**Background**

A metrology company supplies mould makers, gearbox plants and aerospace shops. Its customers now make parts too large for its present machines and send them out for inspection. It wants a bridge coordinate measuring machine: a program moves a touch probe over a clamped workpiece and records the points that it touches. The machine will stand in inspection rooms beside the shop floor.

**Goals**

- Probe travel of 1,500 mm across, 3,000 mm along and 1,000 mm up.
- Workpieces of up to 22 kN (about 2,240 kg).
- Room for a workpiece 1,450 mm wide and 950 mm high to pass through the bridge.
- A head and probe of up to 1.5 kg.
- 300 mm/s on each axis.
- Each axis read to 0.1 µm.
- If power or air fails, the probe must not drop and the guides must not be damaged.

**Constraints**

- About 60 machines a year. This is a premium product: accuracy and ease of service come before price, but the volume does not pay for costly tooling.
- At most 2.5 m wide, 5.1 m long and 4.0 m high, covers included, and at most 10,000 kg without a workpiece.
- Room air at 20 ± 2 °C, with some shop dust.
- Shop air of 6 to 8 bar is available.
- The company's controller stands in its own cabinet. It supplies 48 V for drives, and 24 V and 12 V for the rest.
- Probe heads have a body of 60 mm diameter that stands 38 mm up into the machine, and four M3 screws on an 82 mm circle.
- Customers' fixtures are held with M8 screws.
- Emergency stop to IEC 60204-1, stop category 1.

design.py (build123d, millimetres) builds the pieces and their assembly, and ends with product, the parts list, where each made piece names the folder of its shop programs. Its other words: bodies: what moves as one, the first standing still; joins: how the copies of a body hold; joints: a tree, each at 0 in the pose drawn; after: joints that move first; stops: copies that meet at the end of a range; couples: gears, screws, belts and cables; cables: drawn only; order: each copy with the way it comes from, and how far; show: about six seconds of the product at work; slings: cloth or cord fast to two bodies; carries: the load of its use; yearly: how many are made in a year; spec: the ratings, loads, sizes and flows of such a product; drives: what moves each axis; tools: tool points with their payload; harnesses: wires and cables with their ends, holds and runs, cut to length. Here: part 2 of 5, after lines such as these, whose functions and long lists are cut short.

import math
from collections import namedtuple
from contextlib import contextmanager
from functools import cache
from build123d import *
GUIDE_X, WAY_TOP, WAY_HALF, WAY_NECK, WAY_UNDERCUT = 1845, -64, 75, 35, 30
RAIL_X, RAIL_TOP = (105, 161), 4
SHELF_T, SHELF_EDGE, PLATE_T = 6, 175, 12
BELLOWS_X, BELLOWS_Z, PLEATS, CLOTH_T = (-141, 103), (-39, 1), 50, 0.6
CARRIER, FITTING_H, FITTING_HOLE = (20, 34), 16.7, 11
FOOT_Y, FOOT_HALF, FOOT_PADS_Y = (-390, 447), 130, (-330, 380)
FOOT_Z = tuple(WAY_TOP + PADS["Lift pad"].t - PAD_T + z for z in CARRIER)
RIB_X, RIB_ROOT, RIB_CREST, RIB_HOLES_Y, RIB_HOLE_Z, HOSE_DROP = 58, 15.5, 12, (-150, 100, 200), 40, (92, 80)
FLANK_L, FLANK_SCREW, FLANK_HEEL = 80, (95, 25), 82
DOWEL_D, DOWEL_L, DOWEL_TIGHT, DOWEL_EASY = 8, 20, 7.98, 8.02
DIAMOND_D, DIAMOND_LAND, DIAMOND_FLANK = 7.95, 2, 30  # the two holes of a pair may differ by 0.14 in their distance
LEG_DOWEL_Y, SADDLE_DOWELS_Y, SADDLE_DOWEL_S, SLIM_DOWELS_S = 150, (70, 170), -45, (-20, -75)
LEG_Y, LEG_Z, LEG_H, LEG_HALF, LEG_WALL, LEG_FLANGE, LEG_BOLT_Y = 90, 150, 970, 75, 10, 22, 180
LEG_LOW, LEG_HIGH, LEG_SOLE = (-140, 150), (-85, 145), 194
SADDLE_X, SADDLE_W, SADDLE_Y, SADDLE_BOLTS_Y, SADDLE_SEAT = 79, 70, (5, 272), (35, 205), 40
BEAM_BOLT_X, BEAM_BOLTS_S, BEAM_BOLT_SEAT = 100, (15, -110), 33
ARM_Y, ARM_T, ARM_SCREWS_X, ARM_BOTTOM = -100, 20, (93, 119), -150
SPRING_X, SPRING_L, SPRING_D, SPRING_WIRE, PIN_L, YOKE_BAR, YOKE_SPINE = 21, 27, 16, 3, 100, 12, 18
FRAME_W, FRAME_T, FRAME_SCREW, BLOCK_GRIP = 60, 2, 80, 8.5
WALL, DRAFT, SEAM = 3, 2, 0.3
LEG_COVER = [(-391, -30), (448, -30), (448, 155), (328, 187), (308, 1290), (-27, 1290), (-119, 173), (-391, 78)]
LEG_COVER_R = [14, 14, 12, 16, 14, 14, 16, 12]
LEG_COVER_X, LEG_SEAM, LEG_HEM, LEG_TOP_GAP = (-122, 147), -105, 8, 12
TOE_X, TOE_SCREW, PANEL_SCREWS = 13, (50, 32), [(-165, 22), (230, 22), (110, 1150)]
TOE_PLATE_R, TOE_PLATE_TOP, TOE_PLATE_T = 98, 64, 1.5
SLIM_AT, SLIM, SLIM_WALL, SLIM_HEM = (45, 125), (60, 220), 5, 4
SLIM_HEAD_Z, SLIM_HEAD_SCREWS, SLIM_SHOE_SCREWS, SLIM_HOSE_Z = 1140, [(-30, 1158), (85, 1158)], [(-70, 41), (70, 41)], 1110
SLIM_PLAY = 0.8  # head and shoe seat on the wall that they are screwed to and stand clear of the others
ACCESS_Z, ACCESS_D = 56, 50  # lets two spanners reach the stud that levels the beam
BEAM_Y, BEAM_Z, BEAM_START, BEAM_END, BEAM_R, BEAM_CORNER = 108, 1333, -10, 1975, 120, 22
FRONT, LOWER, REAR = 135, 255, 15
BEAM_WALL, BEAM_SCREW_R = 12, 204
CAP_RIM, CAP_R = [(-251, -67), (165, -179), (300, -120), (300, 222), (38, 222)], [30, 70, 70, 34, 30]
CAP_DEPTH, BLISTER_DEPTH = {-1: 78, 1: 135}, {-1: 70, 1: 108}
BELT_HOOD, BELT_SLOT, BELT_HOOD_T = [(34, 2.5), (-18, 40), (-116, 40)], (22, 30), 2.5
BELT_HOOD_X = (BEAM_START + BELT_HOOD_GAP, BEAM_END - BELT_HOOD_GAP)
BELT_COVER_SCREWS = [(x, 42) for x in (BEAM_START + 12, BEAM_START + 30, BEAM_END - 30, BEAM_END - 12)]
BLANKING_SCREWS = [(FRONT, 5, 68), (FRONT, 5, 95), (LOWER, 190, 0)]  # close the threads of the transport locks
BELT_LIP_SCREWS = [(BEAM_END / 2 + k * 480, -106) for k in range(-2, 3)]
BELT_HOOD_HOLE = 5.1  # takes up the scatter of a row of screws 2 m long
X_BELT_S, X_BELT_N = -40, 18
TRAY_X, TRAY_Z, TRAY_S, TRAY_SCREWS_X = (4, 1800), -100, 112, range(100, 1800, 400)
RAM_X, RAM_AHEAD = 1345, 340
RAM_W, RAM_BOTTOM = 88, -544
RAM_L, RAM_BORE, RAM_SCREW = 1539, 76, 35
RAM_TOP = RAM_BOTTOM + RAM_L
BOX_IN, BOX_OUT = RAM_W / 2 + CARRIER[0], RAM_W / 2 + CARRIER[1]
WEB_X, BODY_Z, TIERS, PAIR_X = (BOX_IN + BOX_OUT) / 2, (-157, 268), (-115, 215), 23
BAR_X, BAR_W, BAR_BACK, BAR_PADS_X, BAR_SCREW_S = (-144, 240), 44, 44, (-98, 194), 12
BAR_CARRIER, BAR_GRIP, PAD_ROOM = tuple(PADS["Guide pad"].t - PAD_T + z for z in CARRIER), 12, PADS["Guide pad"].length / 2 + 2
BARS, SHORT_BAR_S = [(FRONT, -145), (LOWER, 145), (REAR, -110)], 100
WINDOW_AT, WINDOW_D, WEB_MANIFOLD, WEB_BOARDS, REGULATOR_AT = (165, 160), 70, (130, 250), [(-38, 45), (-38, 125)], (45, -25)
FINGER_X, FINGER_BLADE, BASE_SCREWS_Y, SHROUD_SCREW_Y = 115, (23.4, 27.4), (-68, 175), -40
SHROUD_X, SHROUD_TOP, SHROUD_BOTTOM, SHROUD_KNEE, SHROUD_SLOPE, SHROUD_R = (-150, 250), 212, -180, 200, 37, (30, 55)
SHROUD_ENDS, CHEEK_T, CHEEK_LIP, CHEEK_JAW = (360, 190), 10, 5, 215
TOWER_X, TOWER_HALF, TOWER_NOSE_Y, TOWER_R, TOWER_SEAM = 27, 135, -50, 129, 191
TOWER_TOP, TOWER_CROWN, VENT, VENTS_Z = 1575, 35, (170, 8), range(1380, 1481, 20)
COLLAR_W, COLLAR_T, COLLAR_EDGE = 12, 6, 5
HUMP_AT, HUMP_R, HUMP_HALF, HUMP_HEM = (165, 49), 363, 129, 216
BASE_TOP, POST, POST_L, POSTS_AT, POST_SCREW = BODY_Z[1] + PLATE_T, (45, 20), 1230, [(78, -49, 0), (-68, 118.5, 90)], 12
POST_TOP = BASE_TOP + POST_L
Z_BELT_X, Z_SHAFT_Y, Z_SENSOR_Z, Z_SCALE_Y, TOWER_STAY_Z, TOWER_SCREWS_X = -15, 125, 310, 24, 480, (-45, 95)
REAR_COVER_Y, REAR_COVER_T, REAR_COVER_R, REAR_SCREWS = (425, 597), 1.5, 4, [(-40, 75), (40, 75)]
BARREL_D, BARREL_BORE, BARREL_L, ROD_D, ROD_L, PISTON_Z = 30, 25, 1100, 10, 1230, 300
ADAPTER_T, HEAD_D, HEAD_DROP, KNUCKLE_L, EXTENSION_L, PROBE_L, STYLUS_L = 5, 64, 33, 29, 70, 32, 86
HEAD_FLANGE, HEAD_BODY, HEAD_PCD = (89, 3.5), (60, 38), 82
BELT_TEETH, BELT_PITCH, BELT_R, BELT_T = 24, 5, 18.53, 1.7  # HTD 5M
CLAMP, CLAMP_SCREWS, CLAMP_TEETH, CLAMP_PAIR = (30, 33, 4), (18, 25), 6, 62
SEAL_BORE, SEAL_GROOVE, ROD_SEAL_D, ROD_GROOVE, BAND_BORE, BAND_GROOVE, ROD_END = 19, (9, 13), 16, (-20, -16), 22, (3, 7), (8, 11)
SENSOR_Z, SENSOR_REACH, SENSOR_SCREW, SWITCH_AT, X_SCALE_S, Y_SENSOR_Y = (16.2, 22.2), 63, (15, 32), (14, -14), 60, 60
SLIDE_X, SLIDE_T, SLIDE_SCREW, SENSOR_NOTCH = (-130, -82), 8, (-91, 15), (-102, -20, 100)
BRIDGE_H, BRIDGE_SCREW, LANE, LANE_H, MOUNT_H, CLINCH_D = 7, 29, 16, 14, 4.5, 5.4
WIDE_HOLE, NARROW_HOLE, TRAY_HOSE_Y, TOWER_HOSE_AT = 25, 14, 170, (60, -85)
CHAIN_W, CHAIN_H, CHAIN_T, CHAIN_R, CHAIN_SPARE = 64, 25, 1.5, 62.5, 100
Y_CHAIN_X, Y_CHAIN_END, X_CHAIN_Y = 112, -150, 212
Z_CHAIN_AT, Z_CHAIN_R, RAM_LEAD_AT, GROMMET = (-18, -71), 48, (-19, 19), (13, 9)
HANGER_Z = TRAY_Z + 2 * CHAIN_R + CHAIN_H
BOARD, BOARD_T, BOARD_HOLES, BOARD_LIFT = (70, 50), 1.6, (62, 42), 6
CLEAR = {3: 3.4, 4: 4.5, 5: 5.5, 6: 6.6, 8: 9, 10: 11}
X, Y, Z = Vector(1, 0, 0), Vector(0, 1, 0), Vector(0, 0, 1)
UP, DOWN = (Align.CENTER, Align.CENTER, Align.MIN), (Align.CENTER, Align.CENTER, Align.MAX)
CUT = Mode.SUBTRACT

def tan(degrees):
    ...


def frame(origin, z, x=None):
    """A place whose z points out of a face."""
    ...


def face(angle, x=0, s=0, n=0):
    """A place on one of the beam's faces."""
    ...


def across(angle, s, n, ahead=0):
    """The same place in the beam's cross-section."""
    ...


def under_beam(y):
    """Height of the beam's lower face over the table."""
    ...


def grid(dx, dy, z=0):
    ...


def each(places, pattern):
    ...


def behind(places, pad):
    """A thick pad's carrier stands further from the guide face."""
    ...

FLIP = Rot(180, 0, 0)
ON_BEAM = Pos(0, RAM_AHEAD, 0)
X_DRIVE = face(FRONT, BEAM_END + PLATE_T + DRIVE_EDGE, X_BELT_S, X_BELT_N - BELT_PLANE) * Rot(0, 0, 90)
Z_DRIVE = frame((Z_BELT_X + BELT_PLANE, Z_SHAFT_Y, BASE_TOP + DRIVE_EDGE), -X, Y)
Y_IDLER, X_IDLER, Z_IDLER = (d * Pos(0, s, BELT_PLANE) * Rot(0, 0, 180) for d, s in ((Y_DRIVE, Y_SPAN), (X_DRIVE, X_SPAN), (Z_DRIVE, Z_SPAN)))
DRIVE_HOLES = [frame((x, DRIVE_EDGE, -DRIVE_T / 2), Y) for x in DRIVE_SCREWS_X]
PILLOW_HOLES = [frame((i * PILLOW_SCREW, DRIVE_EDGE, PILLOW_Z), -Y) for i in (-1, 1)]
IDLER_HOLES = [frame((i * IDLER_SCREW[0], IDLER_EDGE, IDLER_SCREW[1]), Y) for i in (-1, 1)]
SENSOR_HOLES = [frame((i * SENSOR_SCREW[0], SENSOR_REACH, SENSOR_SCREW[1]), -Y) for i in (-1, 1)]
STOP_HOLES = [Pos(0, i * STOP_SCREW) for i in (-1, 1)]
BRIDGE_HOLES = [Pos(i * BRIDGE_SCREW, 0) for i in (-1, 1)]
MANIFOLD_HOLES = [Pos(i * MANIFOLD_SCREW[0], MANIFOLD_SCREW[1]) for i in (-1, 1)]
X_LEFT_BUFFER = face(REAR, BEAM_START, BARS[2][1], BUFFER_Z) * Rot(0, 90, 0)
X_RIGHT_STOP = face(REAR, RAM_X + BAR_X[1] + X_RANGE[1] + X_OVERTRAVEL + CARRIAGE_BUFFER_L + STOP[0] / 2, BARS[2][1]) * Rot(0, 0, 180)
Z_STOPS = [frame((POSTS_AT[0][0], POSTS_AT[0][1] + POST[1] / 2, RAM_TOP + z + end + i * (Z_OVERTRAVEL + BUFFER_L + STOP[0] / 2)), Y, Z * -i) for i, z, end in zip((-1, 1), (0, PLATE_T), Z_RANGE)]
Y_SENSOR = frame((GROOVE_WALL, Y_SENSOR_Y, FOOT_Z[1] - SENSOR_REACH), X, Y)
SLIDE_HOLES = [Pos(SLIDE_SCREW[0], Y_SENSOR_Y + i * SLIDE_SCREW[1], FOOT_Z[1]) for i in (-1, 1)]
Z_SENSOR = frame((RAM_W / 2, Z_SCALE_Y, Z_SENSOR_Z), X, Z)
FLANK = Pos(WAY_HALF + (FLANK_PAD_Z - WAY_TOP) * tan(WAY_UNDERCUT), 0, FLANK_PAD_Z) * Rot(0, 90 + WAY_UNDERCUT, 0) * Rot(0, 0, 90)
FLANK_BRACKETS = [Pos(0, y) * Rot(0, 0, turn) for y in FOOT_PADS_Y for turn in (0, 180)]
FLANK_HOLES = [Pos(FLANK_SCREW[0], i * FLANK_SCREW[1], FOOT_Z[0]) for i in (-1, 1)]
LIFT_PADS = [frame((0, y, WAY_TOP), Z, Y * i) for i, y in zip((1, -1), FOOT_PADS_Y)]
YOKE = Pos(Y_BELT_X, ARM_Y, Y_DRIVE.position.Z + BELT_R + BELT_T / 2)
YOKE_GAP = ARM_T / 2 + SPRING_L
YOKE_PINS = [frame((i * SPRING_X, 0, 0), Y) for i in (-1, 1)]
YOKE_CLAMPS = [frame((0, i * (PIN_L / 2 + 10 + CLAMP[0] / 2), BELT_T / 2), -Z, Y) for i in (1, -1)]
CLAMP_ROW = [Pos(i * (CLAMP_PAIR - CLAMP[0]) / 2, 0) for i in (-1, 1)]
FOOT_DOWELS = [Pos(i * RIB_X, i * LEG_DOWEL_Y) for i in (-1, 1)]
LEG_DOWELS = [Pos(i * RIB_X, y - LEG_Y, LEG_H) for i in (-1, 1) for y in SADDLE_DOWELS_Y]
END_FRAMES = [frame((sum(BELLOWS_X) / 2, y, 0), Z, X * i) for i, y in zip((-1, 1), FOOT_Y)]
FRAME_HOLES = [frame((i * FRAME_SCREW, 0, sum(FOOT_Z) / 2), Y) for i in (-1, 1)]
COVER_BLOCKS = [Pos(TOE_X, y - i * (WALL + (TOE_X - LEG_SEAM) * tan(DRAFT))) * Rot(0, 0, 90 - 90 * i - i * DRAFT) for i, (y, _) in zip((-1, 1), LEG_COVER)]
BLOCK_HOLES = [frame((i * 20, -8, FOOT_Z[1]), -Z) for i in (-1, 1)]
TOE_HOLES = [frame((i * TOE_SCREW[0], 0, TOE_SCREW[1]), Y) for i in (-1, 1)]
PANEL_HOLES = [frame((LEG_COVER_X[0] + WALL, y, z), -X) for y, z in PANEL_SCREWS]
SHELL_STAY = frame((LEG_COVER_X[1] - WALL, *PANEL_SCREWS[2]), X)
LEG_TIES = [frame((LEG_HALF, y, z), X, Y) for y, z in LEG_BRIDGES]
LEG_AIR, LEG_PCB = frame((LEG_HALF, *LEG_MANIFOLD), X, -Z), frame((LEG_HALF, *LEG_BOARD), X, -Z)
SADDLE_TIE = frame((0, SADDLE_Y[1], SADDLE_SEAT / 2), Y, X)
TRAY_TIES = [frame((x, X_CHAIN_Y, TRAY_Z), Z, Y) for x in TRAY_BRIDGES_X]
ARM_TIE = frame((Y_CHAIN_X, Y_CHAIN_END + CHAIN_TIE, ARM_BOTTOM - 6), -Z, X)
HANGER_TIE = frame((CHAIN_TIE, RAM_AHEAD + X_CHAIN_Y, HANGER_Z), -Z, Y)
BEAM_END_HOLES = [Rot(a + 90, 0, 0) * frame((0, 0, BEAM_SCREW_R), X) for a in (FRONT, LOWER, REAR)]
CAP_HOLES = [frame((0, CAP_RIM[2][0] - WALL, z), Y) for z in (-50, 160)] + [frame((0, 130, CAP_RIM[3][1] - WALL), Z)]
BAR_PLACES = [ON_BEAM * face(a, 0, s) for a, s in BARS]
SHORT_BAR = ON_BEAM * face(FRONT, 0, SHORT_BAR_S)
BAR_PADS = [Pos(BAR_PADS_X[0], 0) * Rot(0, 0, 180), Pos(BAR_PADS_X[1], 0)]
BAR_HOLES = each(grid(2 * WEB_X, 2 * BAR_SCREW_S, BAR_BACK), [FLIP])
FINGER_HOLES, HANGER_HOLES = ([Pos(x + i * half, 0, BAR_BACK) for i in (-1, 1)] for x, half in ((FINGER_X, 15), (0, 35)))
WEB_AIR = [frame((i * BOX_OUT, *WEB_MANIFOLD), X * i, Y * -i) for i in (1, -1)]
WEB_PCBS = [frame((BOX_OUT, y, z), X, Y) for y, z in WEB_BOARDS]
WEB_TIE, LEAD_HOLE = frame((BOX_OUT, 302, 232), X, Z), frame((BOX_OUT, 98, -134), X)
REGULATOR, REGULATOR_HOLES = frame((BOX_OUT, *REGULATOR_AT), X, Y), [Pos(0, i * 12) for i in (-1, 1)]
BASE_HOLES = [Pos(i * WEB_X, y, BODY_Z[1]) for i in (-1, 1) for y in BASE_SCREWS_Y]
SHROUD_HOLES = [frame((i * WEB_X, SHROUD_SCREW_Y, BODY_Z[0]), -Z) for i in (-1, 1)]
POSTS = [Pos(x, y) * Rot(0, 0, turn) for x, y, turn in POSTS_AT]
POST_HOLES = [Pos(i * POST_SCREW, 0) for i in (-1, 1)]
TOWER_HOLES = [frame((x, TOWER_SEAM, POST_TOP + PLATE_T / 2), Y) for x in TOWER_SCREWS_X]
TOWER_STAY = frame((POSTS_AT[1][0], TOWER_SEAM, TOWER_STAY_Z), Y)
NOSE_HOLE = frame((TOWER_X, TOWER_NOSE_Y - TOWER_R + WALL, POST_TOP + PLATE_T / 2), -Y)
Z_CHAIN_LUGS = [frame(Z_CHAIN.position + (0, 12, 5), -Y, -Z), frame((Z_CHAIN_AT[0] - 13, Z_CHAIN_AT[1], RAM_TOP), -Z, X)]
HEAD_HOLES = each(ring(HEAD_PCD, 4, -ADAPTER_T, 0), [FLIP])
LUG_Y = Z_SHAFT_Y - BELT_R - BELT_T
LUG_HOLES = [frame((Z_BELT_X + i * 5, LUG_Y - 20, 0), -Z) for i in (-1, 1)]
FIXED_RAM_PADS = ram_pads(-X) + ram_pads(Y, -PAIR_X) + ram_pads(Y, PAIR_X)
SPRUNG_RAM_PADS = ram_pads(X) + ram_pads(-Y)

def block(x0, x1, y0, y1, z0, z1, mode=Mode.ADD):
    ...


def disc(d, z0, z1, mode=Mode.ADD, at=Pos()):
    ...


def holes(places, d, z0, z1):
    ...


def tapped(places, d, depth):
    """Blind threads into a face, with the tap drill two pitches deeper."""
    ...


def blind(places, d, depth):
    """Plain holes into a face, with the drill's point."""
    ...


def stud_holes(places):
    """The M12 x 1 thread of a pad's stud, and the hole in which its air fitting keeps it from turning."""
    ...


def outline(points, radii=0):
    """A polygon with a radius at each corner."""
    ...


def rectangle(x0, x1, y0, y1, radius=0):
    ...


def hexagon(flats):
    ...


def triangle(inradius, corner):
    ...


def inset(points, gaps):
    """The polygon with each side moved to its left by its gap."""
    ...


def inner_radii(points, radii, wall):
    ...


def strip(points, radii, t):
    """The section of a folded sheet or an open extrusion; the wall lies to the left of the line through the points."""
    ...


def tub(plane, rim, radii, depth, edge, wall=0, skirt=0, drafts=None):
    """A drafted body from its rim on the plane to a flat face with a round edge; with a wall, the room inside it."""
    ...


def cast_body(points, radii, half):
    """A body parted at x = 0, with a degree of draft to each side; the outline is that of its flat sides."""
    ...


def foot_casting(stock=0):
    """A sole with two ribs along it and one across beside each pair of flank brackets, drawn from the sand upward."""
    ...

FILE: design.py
def make_foot():
    with BuildPart() as foot:
        add(foot_casting())
        block(-200, 200, *FOOT_Y, FOOT_Z[0], LEG_Z, Mode.INTERSECT)
        stud_holes(behind(LIFT_PADS, "Lift pad"))
        t = FOOT_Z[1] - FOOT_Z[0]
        holes(each(FLANK_BRACKETS, FLANK_HOLES) + [Pos(x, ARM_Y, FOOT_Z[0]) for x in ARM_SCREWS_X], CLEAR[8], 0, t)
        holes(each(COVER_BLOCKS, BLOCK_HOLES), CLEAR[5], 0, t)
        holes(each(COVER_BLOCKS, BLOCK_HOLES), 9.5, BLOCK_GRIP, t)  # the heads lie sunk over the lift pads
        holes(SLIDE_HOLES, 5, -t, 0)
        blind(each([Pos(0, LEG_Y, LEG_Z)], FOOT_DOWELS), DOWEL_TIGHT, DOWEL_L / 2)
        drops = [Pos(i * HOSE_DROP[0], y + j * HOSE_DROP[1], FOOT_Z[0]) for i in (-1, 1) for j, y in zip((1, -1), FOOT_PADS_Y)]
        holes(drops, 22, 0, t)
        holes([frame((0, y, RIB_HOLE_Z), X) for y in RIB_HOLES_Y], 25, -80, 80)
        tapped(each([Pos(0, LEG_Y)], grid(2 * RIB_X, 2 * LEG_BOLT_Y, LEG_Z)), 10, 22)
        tapped(each(END_FRAMES, FRAME_HOLES), 5, 12)
        seats = each(PANEL_HOLES[:2], [Pos(0, 0, -47)])
        holes(seats, 14, 0, 5)
        tapped(seats, 5, 10)
    return foot.part


@cache
def make_flank_bracket():
    """A wedge under the sole, with a tab for the stud."""
    carrier, top = behind([FLANK], "Flank pad")[0], FOOT_Z[0]

    def at(down, n):
        p = (carrier * Pos(0, -down, n)).position
        return p.X, p.Z

    throat = at(-55, CARRIER[0])
    points = [at(15, CARRIER[0]), at(15, CARRIER[1]), at(-24, CARRIER[1]), at(-24, CARRIER[1] + 16), (FOOT_HALF, top - 55), (FOOT_HALF, top), (FLANK_HEEL, top), (FLANK_HEEL, throat[1]), throat]
    with BuildPart() as bracket:
        extrude(Plane.XZ * outline(points, [2, 2, 11, 2, 10, 2, 2, 2, 11]), FLANK_L / 2, both=True)
        stud_holes([carrier, carrier * Rot(0, 0, 180)])
        tapped(FLANK_HOLES, 8, 19)
    return bracket.part


def make_sensor_slide():
    """Carries the Y sensors down through the sole's notch; its slots set the readhead's gap, and it lifts out with them."""
    with BuildPart() as slide:
        extrude(Pos(0, Y_SENSOR_Y, FOOT_Z[1]) * rectangle(*SLIDE_X, -25, 25, 3), SLIDE_T)
        with BuildSketch(*SLIDE_HOLES):
            SlotCenterToCenter(3, CLEAR[5])
        extrude(amount=SLIDE_T, mode=CUT)
        holes(each([Y_SENSOR], SENSOR_HOLES), 4, -SLIDE_T, 0)
    return slide.part


@cache
def make_bellows_frame():
    half = (BELLOWS_X[1] - BELLOWS_X[0]) / 2
    with BuildPart() as channel:
        extrude(Plane.YZ * strip(END_FRAME_LINE, [2 * FRAME_T] * 2, FRAME_T), half, both=True)
        holes(FRAME_HOLES, CLEAR[5], 0, FRAME_T)
    return channel.part


END_FRAME_LINE = [(FRAME_W, BELLOWS_Z[0]), (FRAME_W, RAIL_TOP), (0, RAIL_TOP), (0, FOOT_Z[0] - 2)]


@cache
def make_cover_block():
    with BuildPart() as post:
        block(-60, 60, -16, 0, FOOT_Z[1], TOE_SCREW[1] + 10)
        tapped(BLOCK_HOLES, 5, 14)
        holes(TOE_HOLES, 5, -16, 0)
    return post.part


def make_drive_arm():
    """Reaches through the belt's loop, with an ear on each side of the upper run."""
    x, _, z = YOKE.position
    out, notch = SPRING_X + 9, YOKE_SPINE / 2 + 2
    points = [(84, FOOT_Z[0]), (84, ARM_BOTTOM), (140, ARM_BOTTOM), (x - 17, z - 31), (x + out, z - 31), (x + out, z + 10), (x + notch, z + 10), (x + notch, z - 9),
              (x - notch, z - 9), (x - notch, z + 10), (x - out - 6, z + 10), (128, FOOT_Z[0])]
    with BuildPart() as arm:
        extrude(Plane.XZ * outline(points, [3, 3, 3, 7, 3, 3, 3, 7, 7, 3, 7, 3]), ARM_T / 2, both=True)
        holes(each([Pos(x, 0, z)], YOKE_PINS), DOWEL_D + 1, -ARM_T, ARM_T)  # loose on the pins, so that the belt puts no side load on the bridge
        tapped([Pos(sx, 0, FOOT_Z[0]) for sx in ARM_SCREWS_X], 8, 19)
        tapped([frame((sx, 0, ARM_BOTTOM), -Z) for sx in ARM_SCREWS_X], 6, 14)
    return arm.part


def make_yoke():
    """Lies on the belt's back. Its two pins are level with the cords and equally far to each side, so that the pull cannot cock it."""
    spine, neck, tail, wide = YOKE_SPINE / 2, YOKE_SPINE / 2 + 3.5, CLAMP[1] / 2, SPRING_X + 9
    out, end = YOKE_GAP + YOKE_BAR, YOKE_CLAMPS[0].position.Y + CLAMP[0] / 2
    quarter, radii = [(spine, YOKE_GAP), (wide, YOKE_GAP), (wide, out), (neck, out), (neck, end - CLAMP[0]), (tail, end - CLAMP[0]), (tail, end)], [3.5, 2, 2, 3.5, 3.5, 0, 2]
    half = quarter + [(-x, y) for x, y in quarter[::-1]]
    with BuildPart() as yoke:
        extrude(outline(half + [(-x, -y) for x, y in half], (radii + radii[::-1]) * 2), 10, both=True)
        for x, y0, y1 in ((neck, -end, end), (wide, out, end), (wide, -end, -out)):
            block(-x, x, y0, y1, -10, BELT_T / 2, CUT)
        holes(YOKE_PINS, DOWEL_TIGHT, -end, end)
        holes(each(YOKE_CLAMPS, grid(*CLAMP_SCREWS)), 3, -10, 0)
    return yoke.part


@cache
def make_coupling_spring():
    with BuildPart() as spring:
        disc(SPRING_D, 0, SPRING_L)
        disc(SPRING_D - 2 * SPRING_WIRE, 0, SPRING_L, CUT)
    return spring.part


def parallel_pin(length):
    with BuildPart() as pin:
        disc(DOWEL_D, 0, length)
        chamfer(pin.edges().filter_by(GeomType.CIRCLE), 0.8)
    return pin.part


@cache
def make_coupling_pin():
    return parallel_pin(PIN_L)


@cache
def make_dowel():
    return parallel_pin(DOWEL_L)


@cache
def make_diamond_pin():
    """Pressed in like a dowel. Its head bears only on two lands, at +y and -y, and leaves its hole free along x."""
    land = DIAMOND_LAND / 2
    reach = math.sqrt((DIAMOND_D / 2) ** 2 - land ** 2) + land / tan(DIAMOND_FLANK)
    waist = reach * tan(DIAMOND_FLANK)
    with BuildPart() as pin:
        add(parallel_pin(DOWEL_L))
        with BuildSketch(Plane.XY.offset(DOWEL_L / 2)):
            Circle(DOWEL_D)
            with BuildSketch(mode=CUT):
                Circle(DIAMOND_D / 2)
                Polygon((waist, 0), (0, reach), (-waist, 0), (0, -reach), align=None, mode=Mode.INTERSECT)
        extrude(amount=DOWEL_L / 2, mode=CUT)
    return pin.part


def make_chain_plate():
    with BuildPart() as plate:
        extrude(rectangle(Y_CHAIN_X - 37, Y_CHAIN_X + 37, Y_CHAIN_END - 40, ARM_Y + 10, 4), -6)
        holes([Pos(x, ARM_Y) for x in ARM_SCREWS_X], CLEAR[6], -6, 0)
        holes(each([Pos(0, 0, -ARM_BOTTOM) * ARM_TIE], BRIDGE_HOLES), 4, -6, 0)
    return plate.part


def leg_casting():
    """The leg's outside as cast, with stock on both ends and on the flange."""
    flange, top = LEG_FLANGE + 2, LEG_H + 2
    points = [(-LEG_SOLE, -2), (LEG_SOLE, -2), (LEG_SOLE, flange), (LEG_LOW[1], flange), (LEG_HIGH[1], top), (LEG_HIGH[0], top), (LEG_LOW[0], flange), (-LEG_SOLE, flange)]
    return cast_body(points, [4, 4, 4, 6, 4, 4, 6, 4], LEG_HALF)


def leg_room(reach=10):
    """What the core leaves open: the hollow and a window in each end."""
    low, high, w = LEG_FLANGE, LEG_H - LEG_FLANGE, LEG_WALL
    with BuildPart() as room:
        extrude(Plane.YZ * outline([(LEG_LOW[0] + w, low), (LEG_LOW[1] - w, low), (LEG_HIGH[1] - w, high), (LEG_HIGH[0] + w, high)]), LEG_HALF - w, both=True)
        fillet(room.edges(), 3)
        extrude(Pos(0, 0, -reach) * rectangle(-42, 42, -55, 115, 15), LEG_H + 2 * reach)
    return room.part


def bolt_seats():
    return [Plane.YZ * rectangle(i * (LEG_BOLT_Y - 20), i * 240, LEG_FLANGE, 80, 11) for i in (-1, 1)]


def make_leg_core():
    with BuildPart() as leg:
        add(leg_casting())
        add(leg_room(), mode=CUT)
        block(-100, 100, -300, 300, 0, LEG_H, Mode.INTERSECT)
        for seat_outline in bolt_seats():
            extrude(seat_outline, 100, both=True, mode=CUT)
        holes(grid(2 * RIB_X, 2 * LEG_BOLT_Y), CLEAR[10], 0, LEG_FLANGE)
        holes([Pos(i * RIB_X, y - LEG_Y, LEG_H) for i in (-1, 1) for y in SADDLE_BOLTS_Y], 8, -LEG_FLANGE - 1, 0)
        blind(each(FOOT_DOWELS, [FLIP]), DOWEL_EASY, DOWEL_L / 2 + 2)
        blind(LEG_DOWELS, DOWEL_TIGHT, DOWEL_L / 2)
        holes(each(LEG_TIES, BRIDGE_HOLES) + each([LEG_AIR], MANIFOLD_HOLES), 4, -LEG_WALL, 0)
        holes(each([LEG_PCB], grid(*BOARD_HOLES)), 3, -LEG_WALL, 0)
    return leg.part


def beam_bolts(x, spots=BEAM_BOLTS_S):
    """Where two bolts enter the beam's lower face, in the table's frame."""
    return [Pos(0, BEAM_Y, BEAM_Z) * face(LOWER, x, s) for s in spots]


def beam_dowels(x, spots):
    return each(beam_bolts(x, spots), [FLIP])


def saddle(side):
    base, (y0, y1), heel = LEG_Z + LEG_H, SADDLE_Y, 235
    section = outline([(y0, 0), (y1, 0), (y1, SADDLE_SEAT - 5), (heel, under_beam(heel) - base), (y0, under_beam(y0) - base)], [2, 2, 2, 0, 2])
    down = [Pos(side * (RIB_X - SADDLE_X), y) for y in SADDLE_BOLTS_Y]
    up = each([Pos(0, 0, -base)], beam_bolts(side * (BEAM_BOLT_X - SADDLE_X)))
    with BuildPart() as wedge:
        extrude(Plane.YZ * section, SADDLE_W / 2, both=True)
        for places, seat_at in ((down, SADDLE_SEAT), (up, BEAM_BOLT_SEAT)):
            holes(places, CLEAR[8], 0, seat_at)
            holes(places, 14, seat_at, 130)
        blind([Pos(side * (RIB_X - SADDLE_X), y) * FLIP for y in SADDLE_DOWELS_Y], DOWEL_EASY, DOWEL_L / 2 + 2)
        blind(each([Pos(0, 0, -base)], beam_dowels(0, [SADDLE_DOWEL_S])), DOWEL_TIGHT, DOWEL_L / 2)
        if side > 0:
            tapped(each([SADDLE_TIE], BRIDGE_HOLES), 4, 10)
            tapped([Pos(-SADDLE_X, 0, -base) * SHELL_STAY * Pos(0, 0, -30)], 5, 12)
        else:
            tapped([Pos(SADDLE_X, 0, -base) * PANEL_HOLES[2] * Pos(0, 0, -5)], 5, 12)
    return wedge.part


def make_inner_saddle():
    return saddle(-1)


def make_outer_saddle():
    return saddle(1)


def leg_cover_form(side, wall=0, skirt=0):
    """The deep outer shell, or the shallow inner panel, whose rear margin is crowned."""
    drafts = None if side > 0 else [12, 12, 12, 40, 12, 12, 12, 12]
    return tub(Plane.YZ.offset(LEG_SEAM), LEG_COVER, LEG_COVER_R, LEG_COVER_X[side > 0] - LEG_SEAM, 10 if side > 0 else 8, wall, skirt, drafts)


LEG_COVER_TOP = Plane(Pos(0, BEAM_Y, BEAM_Z) * face(LOWER, n=LEG_TOP_GAP))


def leg_cover(side, screws):
    with BuildPart() as shell:
        add(leg_cover_form(side, skirt=-SEAM * (side > 0)))
        add(leg_cover_form(side, WALL, 1), mode=CUT)
        split(bisect_by=Plane.XY.offset(LEG_HEM))
        split(bisect_by=LEG_COVER_TOP)
        holes(screws, CLEAR[5], -1, WALL + 1)
    return shell.part


def make_leg_shell():
    return leg_cover(1, each(COVER_BLOCKS, TOE_HOLES) + [SHELL_STAY])


def make_leg_panel():
    return leg_cover(-1, PANEL_HOLES)


def make_toe_plate():
    with BuildPart() as plate:
        disc(2 * TOE_PLATE_R, 0, TOE_PLATE_T, at=frame((0, 0, TOE_PLATE_TOP - TOE_PLATE_R), Y, -Z))
        split(bisect_by=Plane.XY.offset(LEG_HEM))
        holes(TOE_HOLES, CLEAR[5], 0, TOE_PLATE_T)
    return plate.part


SLIM_ROOM = (SLIM[0] / 2 - SLIM_WALL, SLIM[1] / 2 - SLIM_WALL)
SLIM_PAD, ACCESS = Rot(0, 0, 90), frame((SLIM[0] / 2, 0, ACCESS_Z), X, Y)


def slim_holes(screws):
    return [frame((SLIM_ROOM[0], y, z), X) for y, z in screws]


def slim_section():
    with BuildSketch() as section:
        RectangleRounded(*SLIM, 3)
        RectangleRounded(2 * SLIM_ROOM[0], 2 * SLIM_ROOM[1], 1, mode=CUT)
    return section.sketch


def make_slim_leg():
    with BuildPart() as leg:
        extrude(Pos(0, 0, SLIM_HEM) * slim_section(), BEAM_Z)
        split(bisect_by=Plane(Pos(0, BEAM_Y - SLIM_AT[1], BEAM_Z) * face(LOWER, n=0.5)))
        holes(slim_holes(SLIM_HEAD_SCREWS + SLIM_SHOE_SCREWS), CLEAR[6], 0, SLIM_WALL)
        holes([frame((0, SLIM_ROOM[1], SLIM_HOSE_Z), Y)], NARROW_HOLE, 0, SLIM_WALL)
        holes([ACCESS], ACCESS_D, -SLIM_WALL, 0)
    return leg.part


def make_leg_head():
    (x, y), mid = SLIM_ROOM, SLIM_AT[1]
    y -= 1.5
    up = each([Pos(0, -mid, -SLIM_HEAD_Z)], beam_bolts(0))
    with BuildPart() as plug:
        extrude(Plane.YZ.offset(x) * outline([(-y, 0), (y, 0), (y, under_beam(mid + y) - SLIM_HEAD_Z), (-y, under_beam(mid - y) - SLIM_HEAD_Z)], 2), SLIM_PLAY - 2 * x)
        holes(up, CLEAR[8], 0, BEAM_BOLT_SEAT)
        holes(up, 14, BEAM_BOLT_SEAT, 120)
        blind(each([Pos(0, -mid, -SLIM_HEAD_Z)], beam_dowels(0, SLIM_DOWELS_S)), DOWEL_TIGHT, DOWEL_L / 2)
        tapped(each([Pos(0, 0, -SLIM_HEAD_Z)], slim_holes(SLIM_HEAD_SCREWS)), 6, 14)
    return plug.part


def make_leg_shoe():
    (x, y), carrier = SLIM_ROOM, behind([SLIM_PAD], "Leg pad")
    with BuildPart() as shoe:
        extrude(Pos(0, 0, carrier[0].position.Z + CARRIER[0]) * rectangle(SLIM_PLAY - x, x, SLIM_PLAY - y, y - SLIM_PLAY, 3), CARRIER[1] - CARRIER[0])
        stud_holes(carrier)
        tapped(slim_holes(SLIM_SHOE_SCREWS), 6, 14)
    return shoe.part


# ---------------------------------------------------------------- beam

def beam_section(stock=0):
    with BuildSketch() as section:
        add(triangle(BEAM_R + stock, BEAM_CORNER + 2 * stock))
        add(triangle(BEAM_R - BEAM_WALL, 25), mode=CUT)
    return section.sketch


def make_beam():
    with BuildPart() as beam:
        extrude(Plane.YZ.offset(BEAM_START) * beam_section(), BEAM_END - BEAM_START)
        bolts = [face(LOWER, x, s) for x in (SLIM_AT[0], GUIDE_X - BEAM_BOLT_X, GUIDE_X + BEAM_BOLT_X) for s in BEAM_BOLTS_S]
        holes(bolts + each([X_RIGHT_STOP], STOP_HOLES), 8, -BEAM_WALL, 0)
        dowels = [(SLIM_AT[0], s) for s in SLIM_DOWELS_S] + [(GUIDE_X + i * SADDLE_X, SADDLE_DOWEL_S) for i in (-1, 1)]
        holes([face(LOWER, *at) for at in dowels], DOWEL_EASY, -BEAM_WALL, 0)
        holes([face(REAR, x, TRAY_S) for x in TRAY_SCREWS_X], 5, -BEAM_WALL, 0)
        holes([face(FRONT, x, s) for x, s in BELT_COVER_SCREWS + BELT_LIP_SCREWS] + [face(*at) for at in BLANKING_SCREWS], 4, -BEAM_WALL, 0)
        tapped(each([Pos(BEAM_START, 0)], each(BEAM_END_HOLES, [FLIP])) + each([Pos(BEAM_END, 0)], BEAM_END_HOLES), 6, 16)
    return beam.part


@cache
def make_beam_end_plate():
    gap = WALL + PLATE_T * tan(DRAFT)
    with BuildPart() as plate:
        extrude(Plane.YZ * outline(inset(CAP_RIM, [11, 8, gap, gap, 11]), [22, 70, 70, 34, 30]), PLATE_T / 2, both=True)
        extrude(Plane.YZ * outline([(175, -110), (270, -75), (270, 190), (135, 190)], 16), PLATE_T, both=True, mode=CUT)
        for places, d in ((BEAM_END_HOLES + each([X_DRIVE], DRIVE_HOLES) + each([X_IDLER], IDLER_HOLES), CLEAR[6]), (each([X_DRIVE], PILLOW_HOLES) + [X_LEFT_BUFFER], 6)):
            holes([frame((0, hole.position.Y, hole.position.Z), X) for hole in places], d, -PLATE_T, PLATE_T)
        tapped(each(CAP_HOLES, [Pos(0, 0, WALL - gap)]), 4, 12)
    return plate.part


def belt_hood_outline(gap):
    """The belt cover's bulge in the beam's cross-section, grown by a gap and carried on into the beam."""
    (s0, n0), (s1, n1), (s2, _) = BELT_HOOD
    deep = -45
    points = [(s2, deep), (s0 + (deep - n0) * (s1 - s0) / (n1 - n0), deep), (s1, n1), (s2, n1)]
    return [across(FRONT, s, n) for s, n in inset(points, [-gap] * 4)]


def cap_form(side, wall=0, skirt=0):
    with BuildPart() as form:
        add(tub(Plane.YZ, CAP_RIM, CAP_R, side * CAP_DEPTH[side], 14, wall, skirt))
        add(tub(Plane.YZ, belt_hood_outline(4), [19, 19, 74, 19], side * BLISTER_DEPTH[side], 17, wall, skirt))
    return form.part


def end_cap(side):
    with BuildPart() as cap:
        add(cap_form(side, skirt=-SEAM))
        add(cap_form(side, WALL, 1), mode=CUT)
        holes(each([Pos(side * PLATE_T / 2, 0)], CAP_HOLES), CLEAR[4], -1, WALL + 1)
    return cap.part


def make_left_cap():
    return end_cap(-1)


def make_right_cap():
    return end_cap(1)


def belt_cover_section():
    (s0, t), crown, (s2, top) = BELT_HOOD
    return strip([(s0 + 15, t), (s0, t), crown, (s2, top), (s2, BELT_SLOT[1])], [3, 70, 9], BELT_HOOD_T)


def belt_lip_section():
    s = BELT_HOOD[2][0]
    return strip([(s, BELT_SLOT[0]), (s, 0), (s + 18, 0)], [4], BELT_HOOD_T)


def make_belt_lip():
    with BuildPart() as lip:
        extrude(Plane.YZ.offset(BELT_HOOD_X[0]) * belt_lip_section(), BELT_HOOD_X[1] - BELT_HOOD_X[0])
        holes([Pos(x, s) for x, s in BELT_LIP_SCREWS], BELT_HOOD_HOLE, 0, BELT_HOOD_T)
    return lip.part


def make_belt_cover():
    with BuildPart() as cover:
        extrude(Plane.YZ.offset(BELT_HOOD_X[0]) * belt_cover_section(), BELT_HOOD_X[1] - BELT_HOOD_X[0])
        holes([Pos(x, s) for x, s in BELT_COVER_SCREWS], BELT_HOOD_HOLE, 0, BELT_HOOD_T)
    return cover.part


def tray_section():
    top, low = across(REAR, TRAY_S - 14, 0), across(REAR, TRAY_S, 0)
    floor = TRAY_Z - WALL
    corner = (low[0] + (low[1] - floor) * tan(REAR), floor)
    edge = X_CHAIN_Y + CHAIN_W / 2 + 10
    return strip([top, corner, (edge, floor), (edge, floor + 30)], [5, 5], WALL)


def make_chain_tray():
    with BuildPart() as tray:
        extrude(Plane.YZ.offset(TRAY_X[0]) * tray_section(), TRAY_X[1] - TRAY_X[0])
        holes([face(REAR, x, TRAY_S) for x in TRAY_SCREWS_X], CLEAR[5], 0, WALL)
        holes(each(TRAY_TIES, BRIDGE_HOLES), CLINCH_D, -WALL, 0)
        holes([Pos(SLIM_AT[0], TRAY_HOSE_Y, TRAY_Z)], NARROW_HOLE, -WALL, 0)  # hose to the slim leg
    return tray.part


# ---------------------------------------------------------------- carriage

BODY_OUTLINE = [(-BOX_OUT, BODY_Z[0] - 2), (155, BODY_Z[0] - 2), (478, 100), (504, 120), (478, 212), (434, BODY_Z[1] + 2), (-BOX_OUT, BODY_Z[1] + 2)]


def beam_room(stock=0):
    """The opening round the beam, whose three flats seat the pad bars."""
    n = BAR_BACK - stock
    flats = [across(a, s, n, RAM_AHEAD) for a, s in ((FRONT, 150), (FRONT, -182), (LOWER, 182), (LOWER, -100), (REAR, 100), (REAR, -142))]
    return outline(flats + [(428 - stock, 222 - stock), (365, 236 - stock)], [12, 12, 12, 0, 0, 12, 12, 12])


def carriage_casting():
    """The outside as cast, with stock on top, bottom and front."""
    return cast_body([(y - 1.5 * (y < 0), z) for y, z in BODY_OUTLINE], [4, 10, 8, 8, 30, 20, 4], BOX_OUT)


def carriage_rooms(reach=10):
    """What the cores leave open: the ram's shaft, and the bay between the webs."""
    with BuildPart() as rooms:
        extrude(Pos(0, 0, BODY_Z[0] - reach) * rectangle(-BOX_IN, BOX_IN, -BOX_IN, BOX_IN, 6), BODY_Z[1] - BODY_Z[0] + 2 * reach)
        with BuildPart():
            block(-BOX_IN, BOX_IN, BOX_OUT, 505 + reach, BODY_Z[0] - reach, BODY_Z[1] - 14)
            fillet(edges().filter_by(Axis.Z).group_by(Axis.Y)[0] + edges().group_by(Axis.Z)[-1].sort_by(Axis.Y)[:3], 5)
    return rooms.part

def make_carriage_body():
    with BuildPart() as body:
        add(carriage_casting())
        add(carriage_rooms(), mode=CUT)
        block(-100, 100, -BOX_OUT, 600, *BODY_Z, Mode.INTERSECT)
        extrude(Plane.YZ * beam_room(), 100, both=True, mode=CUT)
        holes([frame((0, *WINDOW_AT), X)], WINDOW_D, -100, 100)
        stud_holes(FIXED_RAM_PADS + SPRUNG_RAM_PADS)
        tapped(each(BAR_PLACES + [SHORT_BAR], BAR_HOLES) + BASE_HOLES, 6, 15)
        tapped(SHROUD_HOLES, 5, 10)
        holes([LEAD_HOLE], 18, BOX_IN - BOX_OUT, 0)
        tapped(each(WEB_AIR, MANIFOLD_HOLES), 4, 10.2)
        holes(each([REGULATOR], REGULATOR_HOLES) + each([WEB_TIE], BRIDGE_HOLES), 4, BOX_IN - BOX_OUT, 0)
        tapped(each(WEB_PCBS, grid(*BOARD_HOLES)), 3, 8)
    return body.part


def bar_blank(x0, x1, underside):
    with BuildPart() as bar:
        extrude(Pos(0, 0, underside) * rectangle(x0, x1, -BAR_W / 2, BAR_W / 2, 2), BAR_BACK - underside)
        holes(BAR_HOLES, CLEAR[6], 0, BAR_BACK)
        holes(BAR_HOLES, 11, BAR_GRIP, BAR_BACK)
    return bar.part


@cache
def make_pad_bar():
    with BuildPart() as bar:
        add(bar_blank(*BAR_X, CARRIER[0]))
        block(BAR_X[0], BAR_PADS_X[0] + 16, -BAR_W, BAR_W, BAR_CARRIER[1], BAR_BACK, CUT)
        block(BAR_PADS_X[1] - 16, BAR_X[1], -BAR_W, BAR_W, BAR_CARRIER[1], BAR_BACK, CUT)
        block(BAR_X[0], BAR_PADS_X[0] + PAD_ROOM, -BAR_W, BAR_W, CARRIER[0], BAR_CARRIER[0], CUT)
        block(BAR_PADS_X[1] - PAD_ROOM, BAR_X[1], -BAR_W, BAR_W, CARRIER[0], BAR_CARRIER[0], CUT)
        stud_holes(behind(BAR_PADS, "Guide pad"))
        # all three bars are drilled alike: for the belt finger, the chain hanger and the sensor bracket
        tapped(FINGER_HOLES + HANGER_HOLES, 5, 12)
        tapped(each([Pos(0, X_SCALE_S - BARS[1][1])], SENSOR_HOLES), 4, 10)
    return bar.part


def make_short_pad_bar():
    with BuildPart() as bar:
        add(bar_blank(-BOX_OUT - 2, BOX_OUT + 2, BAR_CARRIER[0]))
        block(-20, 38, -BAR_W, BAR_W, BAR_CARRIER[1], BAR_BACK, CUT)
        stud_holes(behind([Pos()], "Guide pad"))
    return bar.part


FINGER_TIP = X_BELT_S - BELT_R - BELT_T - BARS[0][1]
FINGER_CLAMPS = each([frame((FINGER_X, FINGER_TIP, X_BELT_N), Y, X)], CLAMP_ROW)


def make_belt_finger():
    root, (low, high), half = BAR_W / 2 + 0.5, FINGER_BLADE, CLAMP[1] / 2
    heel, top = FINGER_TIP - 8, BAR_BACK + 6
    points = [(-12, BAR_BACK), (root, BAR_BACK), (root, low), (heel, low), (heel, X_BELT_N - half), (FINGER_TIP, X_BELT_N - half), (FINGER_TIP, X_BELT_N + half),
              (heel, X_BELT_N + half), (heel, high), (root + 4, high), (root + 4, top), (-12, top)]
    with BuildPart() as finger:
        extrude(Plane.YZ.offset(FINGER_X) * outline(points), CLAMP_PAIR / 2, both=True)
        holes(FINGER_HOLES, CLEAR[5], 0, 6)
        holes(each(FINGER_CLAMPS, grid(*CLAMP_SCREWS)), 3, -9, 0)
    return finger.part


HANGER_TOP, HANGER_LOW = across(REAR, BARS[2][1] - 14, BAR_BACK, RAM_AHEAD), across(REAR, 0, BAR_BACK, RAM_AHEAD)
HANGER_LINE = [HANGER_TOP, (HANGER_LOW[0] + (HANGER_LOW[1] - HANGER_Z) * tan(REAR), HANGER_Z), (REAR_COVER_Y[1] - REAR_COVER_T, HANGER_Z), (REAR_COVER_Y[1] - REAR_COVER_T, HANGER_Z + 36)]
REAR_HOLES = [frame((x, REAR_COVER_Y[1] - REAR_COVER_T, z), Y) for x, z in REAR_SCREWS]
REAR_COVER_LINE = [(REAR_COVER_Y[1], HANGER_Z - 30), (REAR_COVER_Y[1], SHROUD_TOP), (REAR_COVER_Y[0], SHROUD_TOP)]


def make_chain_hanger():
    with BuildPart() as hanger:
        extrude(Plane.YZ * strip(HANGER_LINE, [7, 7], 3), 55, both=True)
        holes(each(BAR_PLACES[2:], HANGER_HOLES), CLEAR[5], 0, 3)
        holes(each([HANGER_TIE], BRIDGE_HOLES) + REAR_HOLES, CLINCH_D, -3, 0)
    return hanger.part


def make_rear_cover():
    with BuildPart() as cover:
        extrude(Plane.YZ.offset(SHROUD_X[0]) * strip(REAR_COVER_LINE, [REAR_COVER_R], REAR_COVER_T), SHROUD_X[1] - SHROUD_X[0])
        extrude(Pos(TOWER_X, 0, SHROUD_TOP) * rectangle(-119, 119, 400, 490, 10), -2, mode=CUT)
        holes(REAR_HOLES, CLEAR[4], 0, REAR_COVER_T)
    return cover.part


SHROUD_NOSE = SHROUD_KNEE - (SHROUD_TOP - SHROUD_BOTTOM) / tan(SHROUD_SLOPE)
SHROUD_LINE = [(SHROUD_ENDS[0], SHROUD_TOP), (SHROUD_KNEE, SHROUD_TOP), (SHROUD_NOSE, SHROUD_BOTTOM), (SHROUD_ENDS[1], SHROUD_BOTTOM)]
SLOPE = Plane(Pos(TOWER_X, SHROUD_KNEE, SHROUD_TOP) * Rot(SHROUD_SLOPE, 0, 0))


def make_shroud():
    half = TOWER_R - WALL - 1
    round_at = (TOWER_NOSE_Y - SHROUD_KNEE) / math.cos(math.radians(SHROUD_SLOPE))
    with BuildPart() as wrap:
        extrude(Plane.YZ.offset(SHROUD_X[0]) * strip(SHROUD_LINE, SHROUD_R, WALL), SHROUD_X[1] - SHROUD_X[0])
        with BuildSketch(SLOPE):  # opening under the tower
            with Locations((0, round_at)):
                Circle(half)
                Rectangle(2 * half, 600, align=(Align.CENTER, Align.MIN))
        extrude(amount=-20, mode=CUT)
        block(TOWER_X - half, TOWER_X + half, 100, SHROUD_ENDS[0], 100, SHROUD_TOP, CUT)
        gap = RAM_W / 2 + 6
        extrude(Pos(0, 0, SHROUD_BOTTOM) * rectangle(-gap, gap, -gap, 300, 8), WALL, mode=CUT)
        holes(SHROUD_HOLES, CLEAR[5], 0, 30)
    return wrap.part


def cheek_outline(gap=0):
    points = SHROUD_LINE[:3] + [(CHEEK_JAW, SHROUD_BOTTOM), (CHEEK_JAW, -60), (SHROUD_ENDS[0], 60)]
    return outline(inset(points, [gap] * 6), inner_radii(points, [10, *SHROUD_R, 22, 20, 20], gap))


def cheek(side):
    """The end wall of the shroud, with a lip that enters it and an opening that follows the beam."""
    with BuildPart() as wall:
        extrude(Plane.YZ * cheek_outline(), side * CHEEK_T)
        fillet(wall.faces().sort_by(Axis.X)[-(side > 0)].edges(), 8)
        extrude(Plane.YZ * cheek_outline(WALL + 0.3), -side * CHEEK_LIP)
        for opening in (triangle(BEAM_R + 6, BEAM_CORNER + 6), outline(belt_hood_outline(5), [0, 0, 75, 14])):
            extrude(ON_BEAM * (Plane.YZ * opening), 20, both=True, mode=CUT)
        if side > 0:  # clears the drive leg
            block(-20, 20, SHROUD_ENDS[1], 300, SHROUD_BOTTOM, -60, CUT)
    return wall.part


def make_left_cheek():
    return cheek(-1)


def make_right_cheek():
    return cheek(1)


def tower_front_form(wall=0, skirt=0):
    r, rim = TOWER_R - wall, TOWER_SEAM + skirt
    lean = math.atan2(TOWER_HALF - TOWER_R, TOWER_SEAM - TOWER_NOSE_Y)
    x, y = r * math.cos(lean), TOWER_NOSE_Y - r * math.sin(lean)
    wide = x + (rim - y) * math.tan(lean)
    with BuildPart() as form:
        with BuildSketch(Plane((TOWER_X, 0, -130))):
            with BuildLine():
                ThreePointArc((-x, y), (0, TOWER_NOSE_Y - r), (x, y))
                Polyline((x, y), (wide, rim), (-wide, rim), (-x, y))
            make_face()
        extrude(amount=TOWER_TOP + 150)
        split(bisect_by=Plane(Pos(0, TOWER_SEAM, TOWER_TOP - wall) * Rot(DRAFT, 0, 0)), keep=Keep.BOTTOM)
        fillet(form.faces().sort_by(Axis.Z)[-1].edges().sort_by(Axis.Y)[:3], TOWER_CROWN - wall)
        split(bisect_by=Plane(Pos(0, TOWER_SEAM, -100) * Rot(-DRAFT, 0, 0)))
    return form.part


def make_tower_front():
    with BuildPart() as shell:
        add(tower_front_form(skirt=-SEAM))
        add(tower_front_form(WALL, 1), mode=CUT)
        split(bisect_by=SLOPE)
        holes([NOSE_HOLE], CLEAR[5], -1, WALL + 1)
    return shell.part


def collar_outline():
    """A band round the tower's foot, in the plane of the shroud's slope."""
    stretch = 1 / math.cos(math.radians(SHROUD_SLOPE))
    nose, end = (TOWER_NOSE_Y - SHROUD_KNEE) * stretch, (TOWER_SEAM - SHROUD_KNEE) * stretch
    with BuildSketch() as band:
        for gap, mode in ((COLLAR_W, Mode.ADD), (SEAM, CUT)):
            r, half = TOWER_R + gap, TOWER_HALF + gap
            with BuildLine():
                EllipticalCenterArc((0, nose), r, r + TOWER_R * (stretch - 1), start_angle=180, arc_size=180)
                Polyline((r, nose), (half, end), (-half, end), (-r, nose))
            make_face(mode=mode)
    return band.sketch


def make_tower_collar():
    with BuildPart() as collar:
        extrude(collar_outline(), COLLAR_T)
        fillet(collar.edges().group_by(Axis.Z)[-1], COLLAR_EDGE)
    return collar.part


def make_tower_back():
    half = [(HUMP_HALF - WALL, HUMP_AT[1] + HUMP_R - 7), (HUMP_HALF - WALL, HUMP_HEM), (TOWER_HALF, HUMP_HEM), (TOWER_HALF, TOWER_TOP)]
    rim, radii = half + [(-x, z) for x, z in half[::-1]], [8, 1, 1, TOWER_CROWN]
    with BuildPart() as panel:
        extrude(Plane.XZ.offset(-TOWER_SEAM) * Pos(TOWER_X, 0) * outline(rim, radii + radii[::-1]), WALL, dir=Y)
        holes(TOWER_HOLES + [TOWER_STAY], CLEAR[5], 0, WALL)
        with BuildSketch(Plane.XZ.offset(-TOWER_SEAM)):  # the warm air of motor and brake leaves here
            with Locations(*[(TOWER_X, z) for z in VENTS_Z]):
                SlotOverall(*VENT)
        extrude(amount=WALL, dir=Y, mode=CUT)
    return panel.part


def hump_form(wall=0, skirt=0):
    rim, low = TOWER_SEAM + WALL, HUMP_HEM - 25
    near, far = rim - 80, HUMP_AT[0] + HUMP_R + 20
    sides = [(TOWER_X + i * (HUMP_HALF - wall - (y - rim) * tan(3)), y) for i, y in ((-1, near), (1, near), (1, far), (-1, far))]
    with BuildPart() as form:
        disc(2 * (HUMP_R - wall), -200, 200, at=frame((0, *HUMP_AT), X, -Z))
        extrude(Pos(0, 0, low - 60) * outline(sides), 400, mode=Mode.INTERSECT)
        fillet(form.edges().filter_by(GeomType.LINE, reverse=True), 14 - wall)
        split(bisect_by=Plane((0, rim - skirt, 0), z_dir=Y))
        split(bisect_by=Plane(Pos(0, rim, low) * Rot(3, 0, 0)))
    return form.part


def make_drive_hump():
    with BuildPart() as shell:
        add(hump_form(skirt=-0.07))  # room for the cement
        add(hump_form(WALL, 1), mode=CUT)
        split(bisect_by=Plane.XY.offset(HUMP_HEM))
    return shell.part


def make_tower_base():
    with BuildPart() as plate:
        extrude(rectangle(-82, 116, -BOX_OUT, 270, 8), PLATE_T)
        extrude(rectangle(-51, 51, -51, 51, 7), PLATE_T, mode=CUT)
        extrude(rectangle(-45, 55, 185, 245, 12), PLATE_T, mode=CUT)
        holes(each([Pos(0, 0, -BODY_Z[1]) * Z_DRIVE], PILLOW_HOLES), 6, -PLATE_T, 0)
        holes(each([Pos(0, 0, -BODY_Z[1])], BASE_HOLES + each([Z_DRIVE], DRIVE_HOLES)) + each(POSTS, POST_HOLES), CLEAR[6], 0, PLATE_T)
        holes(each(POSTS, POST_HOLES), 11, 0, 6.5)
    return plate.part


def tower_post():
    with BuildPart() as bar:
        Box(*POST, POST_L, align=UP)
        tapped(each(POST_HOLES, [FLIP, Pos(0, 0, POST_L)]), 6, 17)
    return bar.part


def make_front_post():
    own = [(Pos(0, 0, BASE_TOP) * POSTS[0]).inverse()]
    with BuildPart() as post:
        add(tower_post())
        holes(each(own, each(Z_STOPS, STOP_HOLES)), 8, -POST[1], 0)
        tapped(each(own, each([Z_SENSOR], SENSOR_HOLES) + Z_CHAIN_LUGS[:1]), 4, 10)
    return post.part


def make_rear_post():
    with BuildPart() as post:
        add(tower_post())
        tapped([frame((POST[0] / 2, 0, TOWER_STAY_Z - BASE_TOP), X)], 5, 10)
    return post.part


def make_tower_top():
    own, nose = [Pos(0, 0, -POST_TOP)], NOSE_HOLE.position.Y + 0.3
    points = [(TOWER_X - 8, nose), (TOWER_X + 8, nose), (110, -60), (110, TOWER_SEAM), (-84, TOWER_SEAM), (-84, 60)]
    with BuildPart() as plate:
        extrude(outline(points, [4, 4, 20, 6, 6, 20]), PLATE_T)
        holes(each(POSTS, POST_HOLES) + each(own, each([Z_IDLER], IDLER_HOLES)), CLEAR[6], 0, PLATE_T)
        disc(ROD_D + 3, 0, PLATE_T, CUT)
        holes([Pos(*TOWER_HOSE_AT)], NARROW_HOLE, 0, PLATE_T)  # balance hose
        tapped(each(own, TOWER_HOLES + [NOSE_HOLE * Pos(0, 0, -0.3)]), 5, 12)
    return plate.part


# ---------------------------------------------------------------- ram, balance and head

def ram_section(stock=0):
    with BuildSketch() as section:
        RectangleRounded(RAM_W + 2 * stock, RAM_W + 2 * stock, 1 + stock)
        Circle(RAM_BORE / 2, mode=CUT)
    return section.sketch


def make_ram():
    with BuildPart() as ram:
        extrude(ram_section(), RAM_L)
        tapped(each(grid(2 * RAM_SCREW, 2 * RAM_SCREW), [FLIP, Pos(0, 0, RAM_L)]), 5, 15)
    return ram.part


def make_ram_cap():
    h, (cx, cy) = RAM_W / 2, Z_CHAIN_AT
    points = [(-h, -h), (cx - 20, cy - 14), (cx + 14, cy - 14), (h, -h), (h, -32), (88, -18), (88, 4), (h, h), (Z_BELT_X + 15, LUG_Y), (Z_BELT_X - 15, LUG_Y), (-h, h)]
    with BuildPart() as cap:
        extrude(outline(points, [4, 4, 4, 4, 7, 4, 4, 20, 4, 4, 4]), PLATE_T)
        holes(grid(2 * RAM_SCREW, 2 * RAM_SCREW), CLEAR[5], 0, PLATE_T)
        holes(LUG_HOLES, CLEAR[5], -PLATE_T, 0)
        disc(16, 0, PLATE_T, CUT)  # M16 x 1.5 for the gland
        holes([Pos(*Z_CHAIN_AT), Pos(*RAM_LEAD_AT)], GROMMET[0], 0, PLATE_T)
        holes([Pos(0, 0, -RAM_TOP) * Z_CHAIN_LUGS[1]], 4, -PLATE_T, 0)
    return cap.part


LUG_CLAMPS = each([frame((Z_BELT_X, LUG_Y, CLAMP_PAIR / 2), Y, Z)], CLAMP_ROW)


def make_belt_lug():
    with BuildPart() as lug:
        block(Z_BELT_X - 17, Z_BELT_X + 17, LUG_Y - 26, LUG_Y, 0, CLAMP_PAIR)
        tapped(LUG_HOLES, 5, 15)
        tapped(each(LUG_CLAMPS, grid(*CLAMP_SCREWS)), 3, 8)
    return lug.part


def make_barrel():
    with BuildPart() as tube:
        disc(BARREL_D, -BARREL_L, 0)
        disc(BARREL_BORE, -BARREL_L, 0, CUT)
        chamfer(tube.edges().group_by(Axis.Z)[-1].sort_by(SortBy.RADIUS)[0], 1)  # leads the piston seal in
    return tube.part


def make_gland():
    r, bore = BARREL_BORE / 2 - 0.03, ROD_D / 2 + 0.15
    with BuildPart() as gland:
        # bonded into the barrel; M16 x 1.5 with a relief
        revolve(Plane.XZ * outline([(bore, -24), (r - 1, -24), (r, -23), (r, -4), (BARREL_D / 2, -4), (BARREL_D / 2, 0), (6.8, 0), (6.8, 3), (8, 3), (8, 11), (7, 12), (bore, 12)]))
        disc(ROD_SEAL_D, *ROD_GROOVE, CUT)
    return gland.part


def make_piston():
    with BuildPart() as piston:
        disc(BARREL_BORE - 0.4, 0, 20)
        chamfer(piston.edges().filter_by(GeomType.CIRCLE), 1)
        for bore, groove in ((SEAL_BORE, SEAL_GROOVE), (BAND_BORE, BAND_GROOVE)):
            disc(BARREL_BORE, *groove, CUT)
            disc(bore, *groove)
        disc(ROD_END[0], 18 - ROD_END[1], 20, CUT)  # M8 x 1
        blind([Pos(0, 0, 20)], ROD_END[0] - 1, ROD_END[1] + 4)
    return piston.part


def u_cup(seat_d, sliding_d):
    """A lip seal as fitted, open toward the air at +z; free, its lips stand 0.6 further apart."""
    a, b = seat_d / 2, sliding_d / 2
    way = math.copysign(1, b - a)
    with BuildPart() as cup:
        revolve(Plane.XZ * outline([(a, 0), (b - 0.3 * way, 0), (b, 3.5), (b - 0.7 * way, 3.5), ((a + b) / 2, 1.5), (a + 0.7 * way, 3.5), (a, 3.5)]))
    return cup.part


def make_piston_seal():
    return u_cup(SEAL_BORE, BARREL_BORE)


def make_guide_band():
    with BuildPart() as band:
        add(sleeve(BARREL_BORE - 0.05, BAND_BORE, BAND_GROOVE[1] - BAND_GROOVE[0] - 0.1, 0))
        block(0, BARREL_BORE, -1, 1, 0, BAND_GROOVE[1], CUT)
    return band.part


def make_rod_seal():
    return u_cup(ROD_SEAL_D, ROD_D)


def make_balance_rod():
    with BuildPart() as rod:
        disc(ROD_END[0], 0, ROD_END[1])  # M8 x 1, which the rod seal passes untouched
        disc(ROD_D, ROD_END[1], ROD_L)
        disc(4, 0, ROD_L, CUT)
        disc(5, ROD_L - 7, ROD_L, CUT)  # M5 air port
        holes([frame((0, 0, 18), X)], 2.5, -ROD_D, ROD_D)  # lets the air out above the piston
    return rod.part


def make_spherical_washer():
    with BuildPart() as washer:
        revolve(Plane.XZ * outline([(6, 0), (10.5, 0), (10.5, 4), (9.5, 4), (10.5, 5), (10.5, 6.3), (5.25, 6.3), (5.25, 2.3), (6, 2.3)]))
    return washer.part


def make_hose_elbow():
    with BuildPart() as elbow:
        disc(5, -4, 0)
        extrude(hexagon(8), 4)
        disc(10.5, 4, 17.3)
        disc(10, 0, 18.5, at=frame((0, 0, 12), X))
        disc(4, 0, 18.5, CUT, frame((0, 0, 12), X))
        disc(2.5, -4, 12, CUT)
    return elbow.part


def make_head_adapter():
    half = RAM_W / 2 + 1
    with BuildPart() as adapter:
        extrude(rectangle(-half, half, -half, half, 2), -ADAPTER_T)
        disc(RAM_BORE - 0.4, 0, 3)
        disc(HEAD_BODY[0] + 0.1, -ADAPTER_T, 3, CUT)
        with Locations(*each(grid(2 * RAM_SCREW, 2 * RAM_SCREW, -ADAPTER_T), [FLIP])):
            CounterSinkHole(CLEAR[5] / 2, 5.6, counter_sink_angle=90)
        holes(HEAD_HOLES, 3, -ADAPTER_T, 0)
    return adapter.part


def make_head_mount():
    """The motors stand up inside the ram. With the flange's screws eased from below, the head turns in its pilot to be squared."""
    top = HEAD_DROP - ADAPTER_T
    with BuildPart() as mount:
        disc(52, 21, top)
        disc(HEAD_FLANGE[0], top - HEAD_FLANGE[1], top)
        disc(HEAD_BODY[0], top, top + HEAD_BODY[1])
        chamfer(mount.edges().sort_by(Axis.Z)[-1], 1)
        disc(14, top, top + HEAD_BODY[1] + 2)  # socket
        holes(each([Pos(0, 0, HEAD_DROP)], HEAD_HOLES), CLEAR[3], 0, HEAD_FLANGE[1])
        disc(12, 18, 21)
        disc(20, 16, 18)
    return mount.part


def make_head_swivel():
    with BuildPart() as swivel:
        Sphere(HEAD_D / 2)
        block(-40, 40, -40, 40, -25, 21, Mode.INTERSECT)
        disc(12.06, 18, 21, CUT)
        disc(20.06, 15.95, 18, CUT)
        extrude(Plane.YZ * rectangle(-40, 13, -40, 15.5, [0, 0, 12.5, 0]), 9, both=True, mode=CUT)
        holes([frame((0, 0, 0), X)], 8.06, -16, 16)
    return swivel.part


def make_head_knuckle():
    with BuildPart() as knuckle:
        disc(24, -9, 9, at=frame((0, 0, 0), X))
        disc(8, -15, 15, at=frame((0, 0, 0), X))
        disc(14, -KNUCKLE_L, 0)
        disc(8, -KNUCKLE_L, 7 - KNUCKLE_L, CUT)  # M8 probe thread
    return knuckle.part


def make_probe_extension():
    with BuildPart() as bar:
        disc(13, -EXTENSION_L, 0)
        disc(8, 0, 5)
        disc(8, -EXTENSION_L, 7 - EXTENSION_L, CUT)
    return bar.part
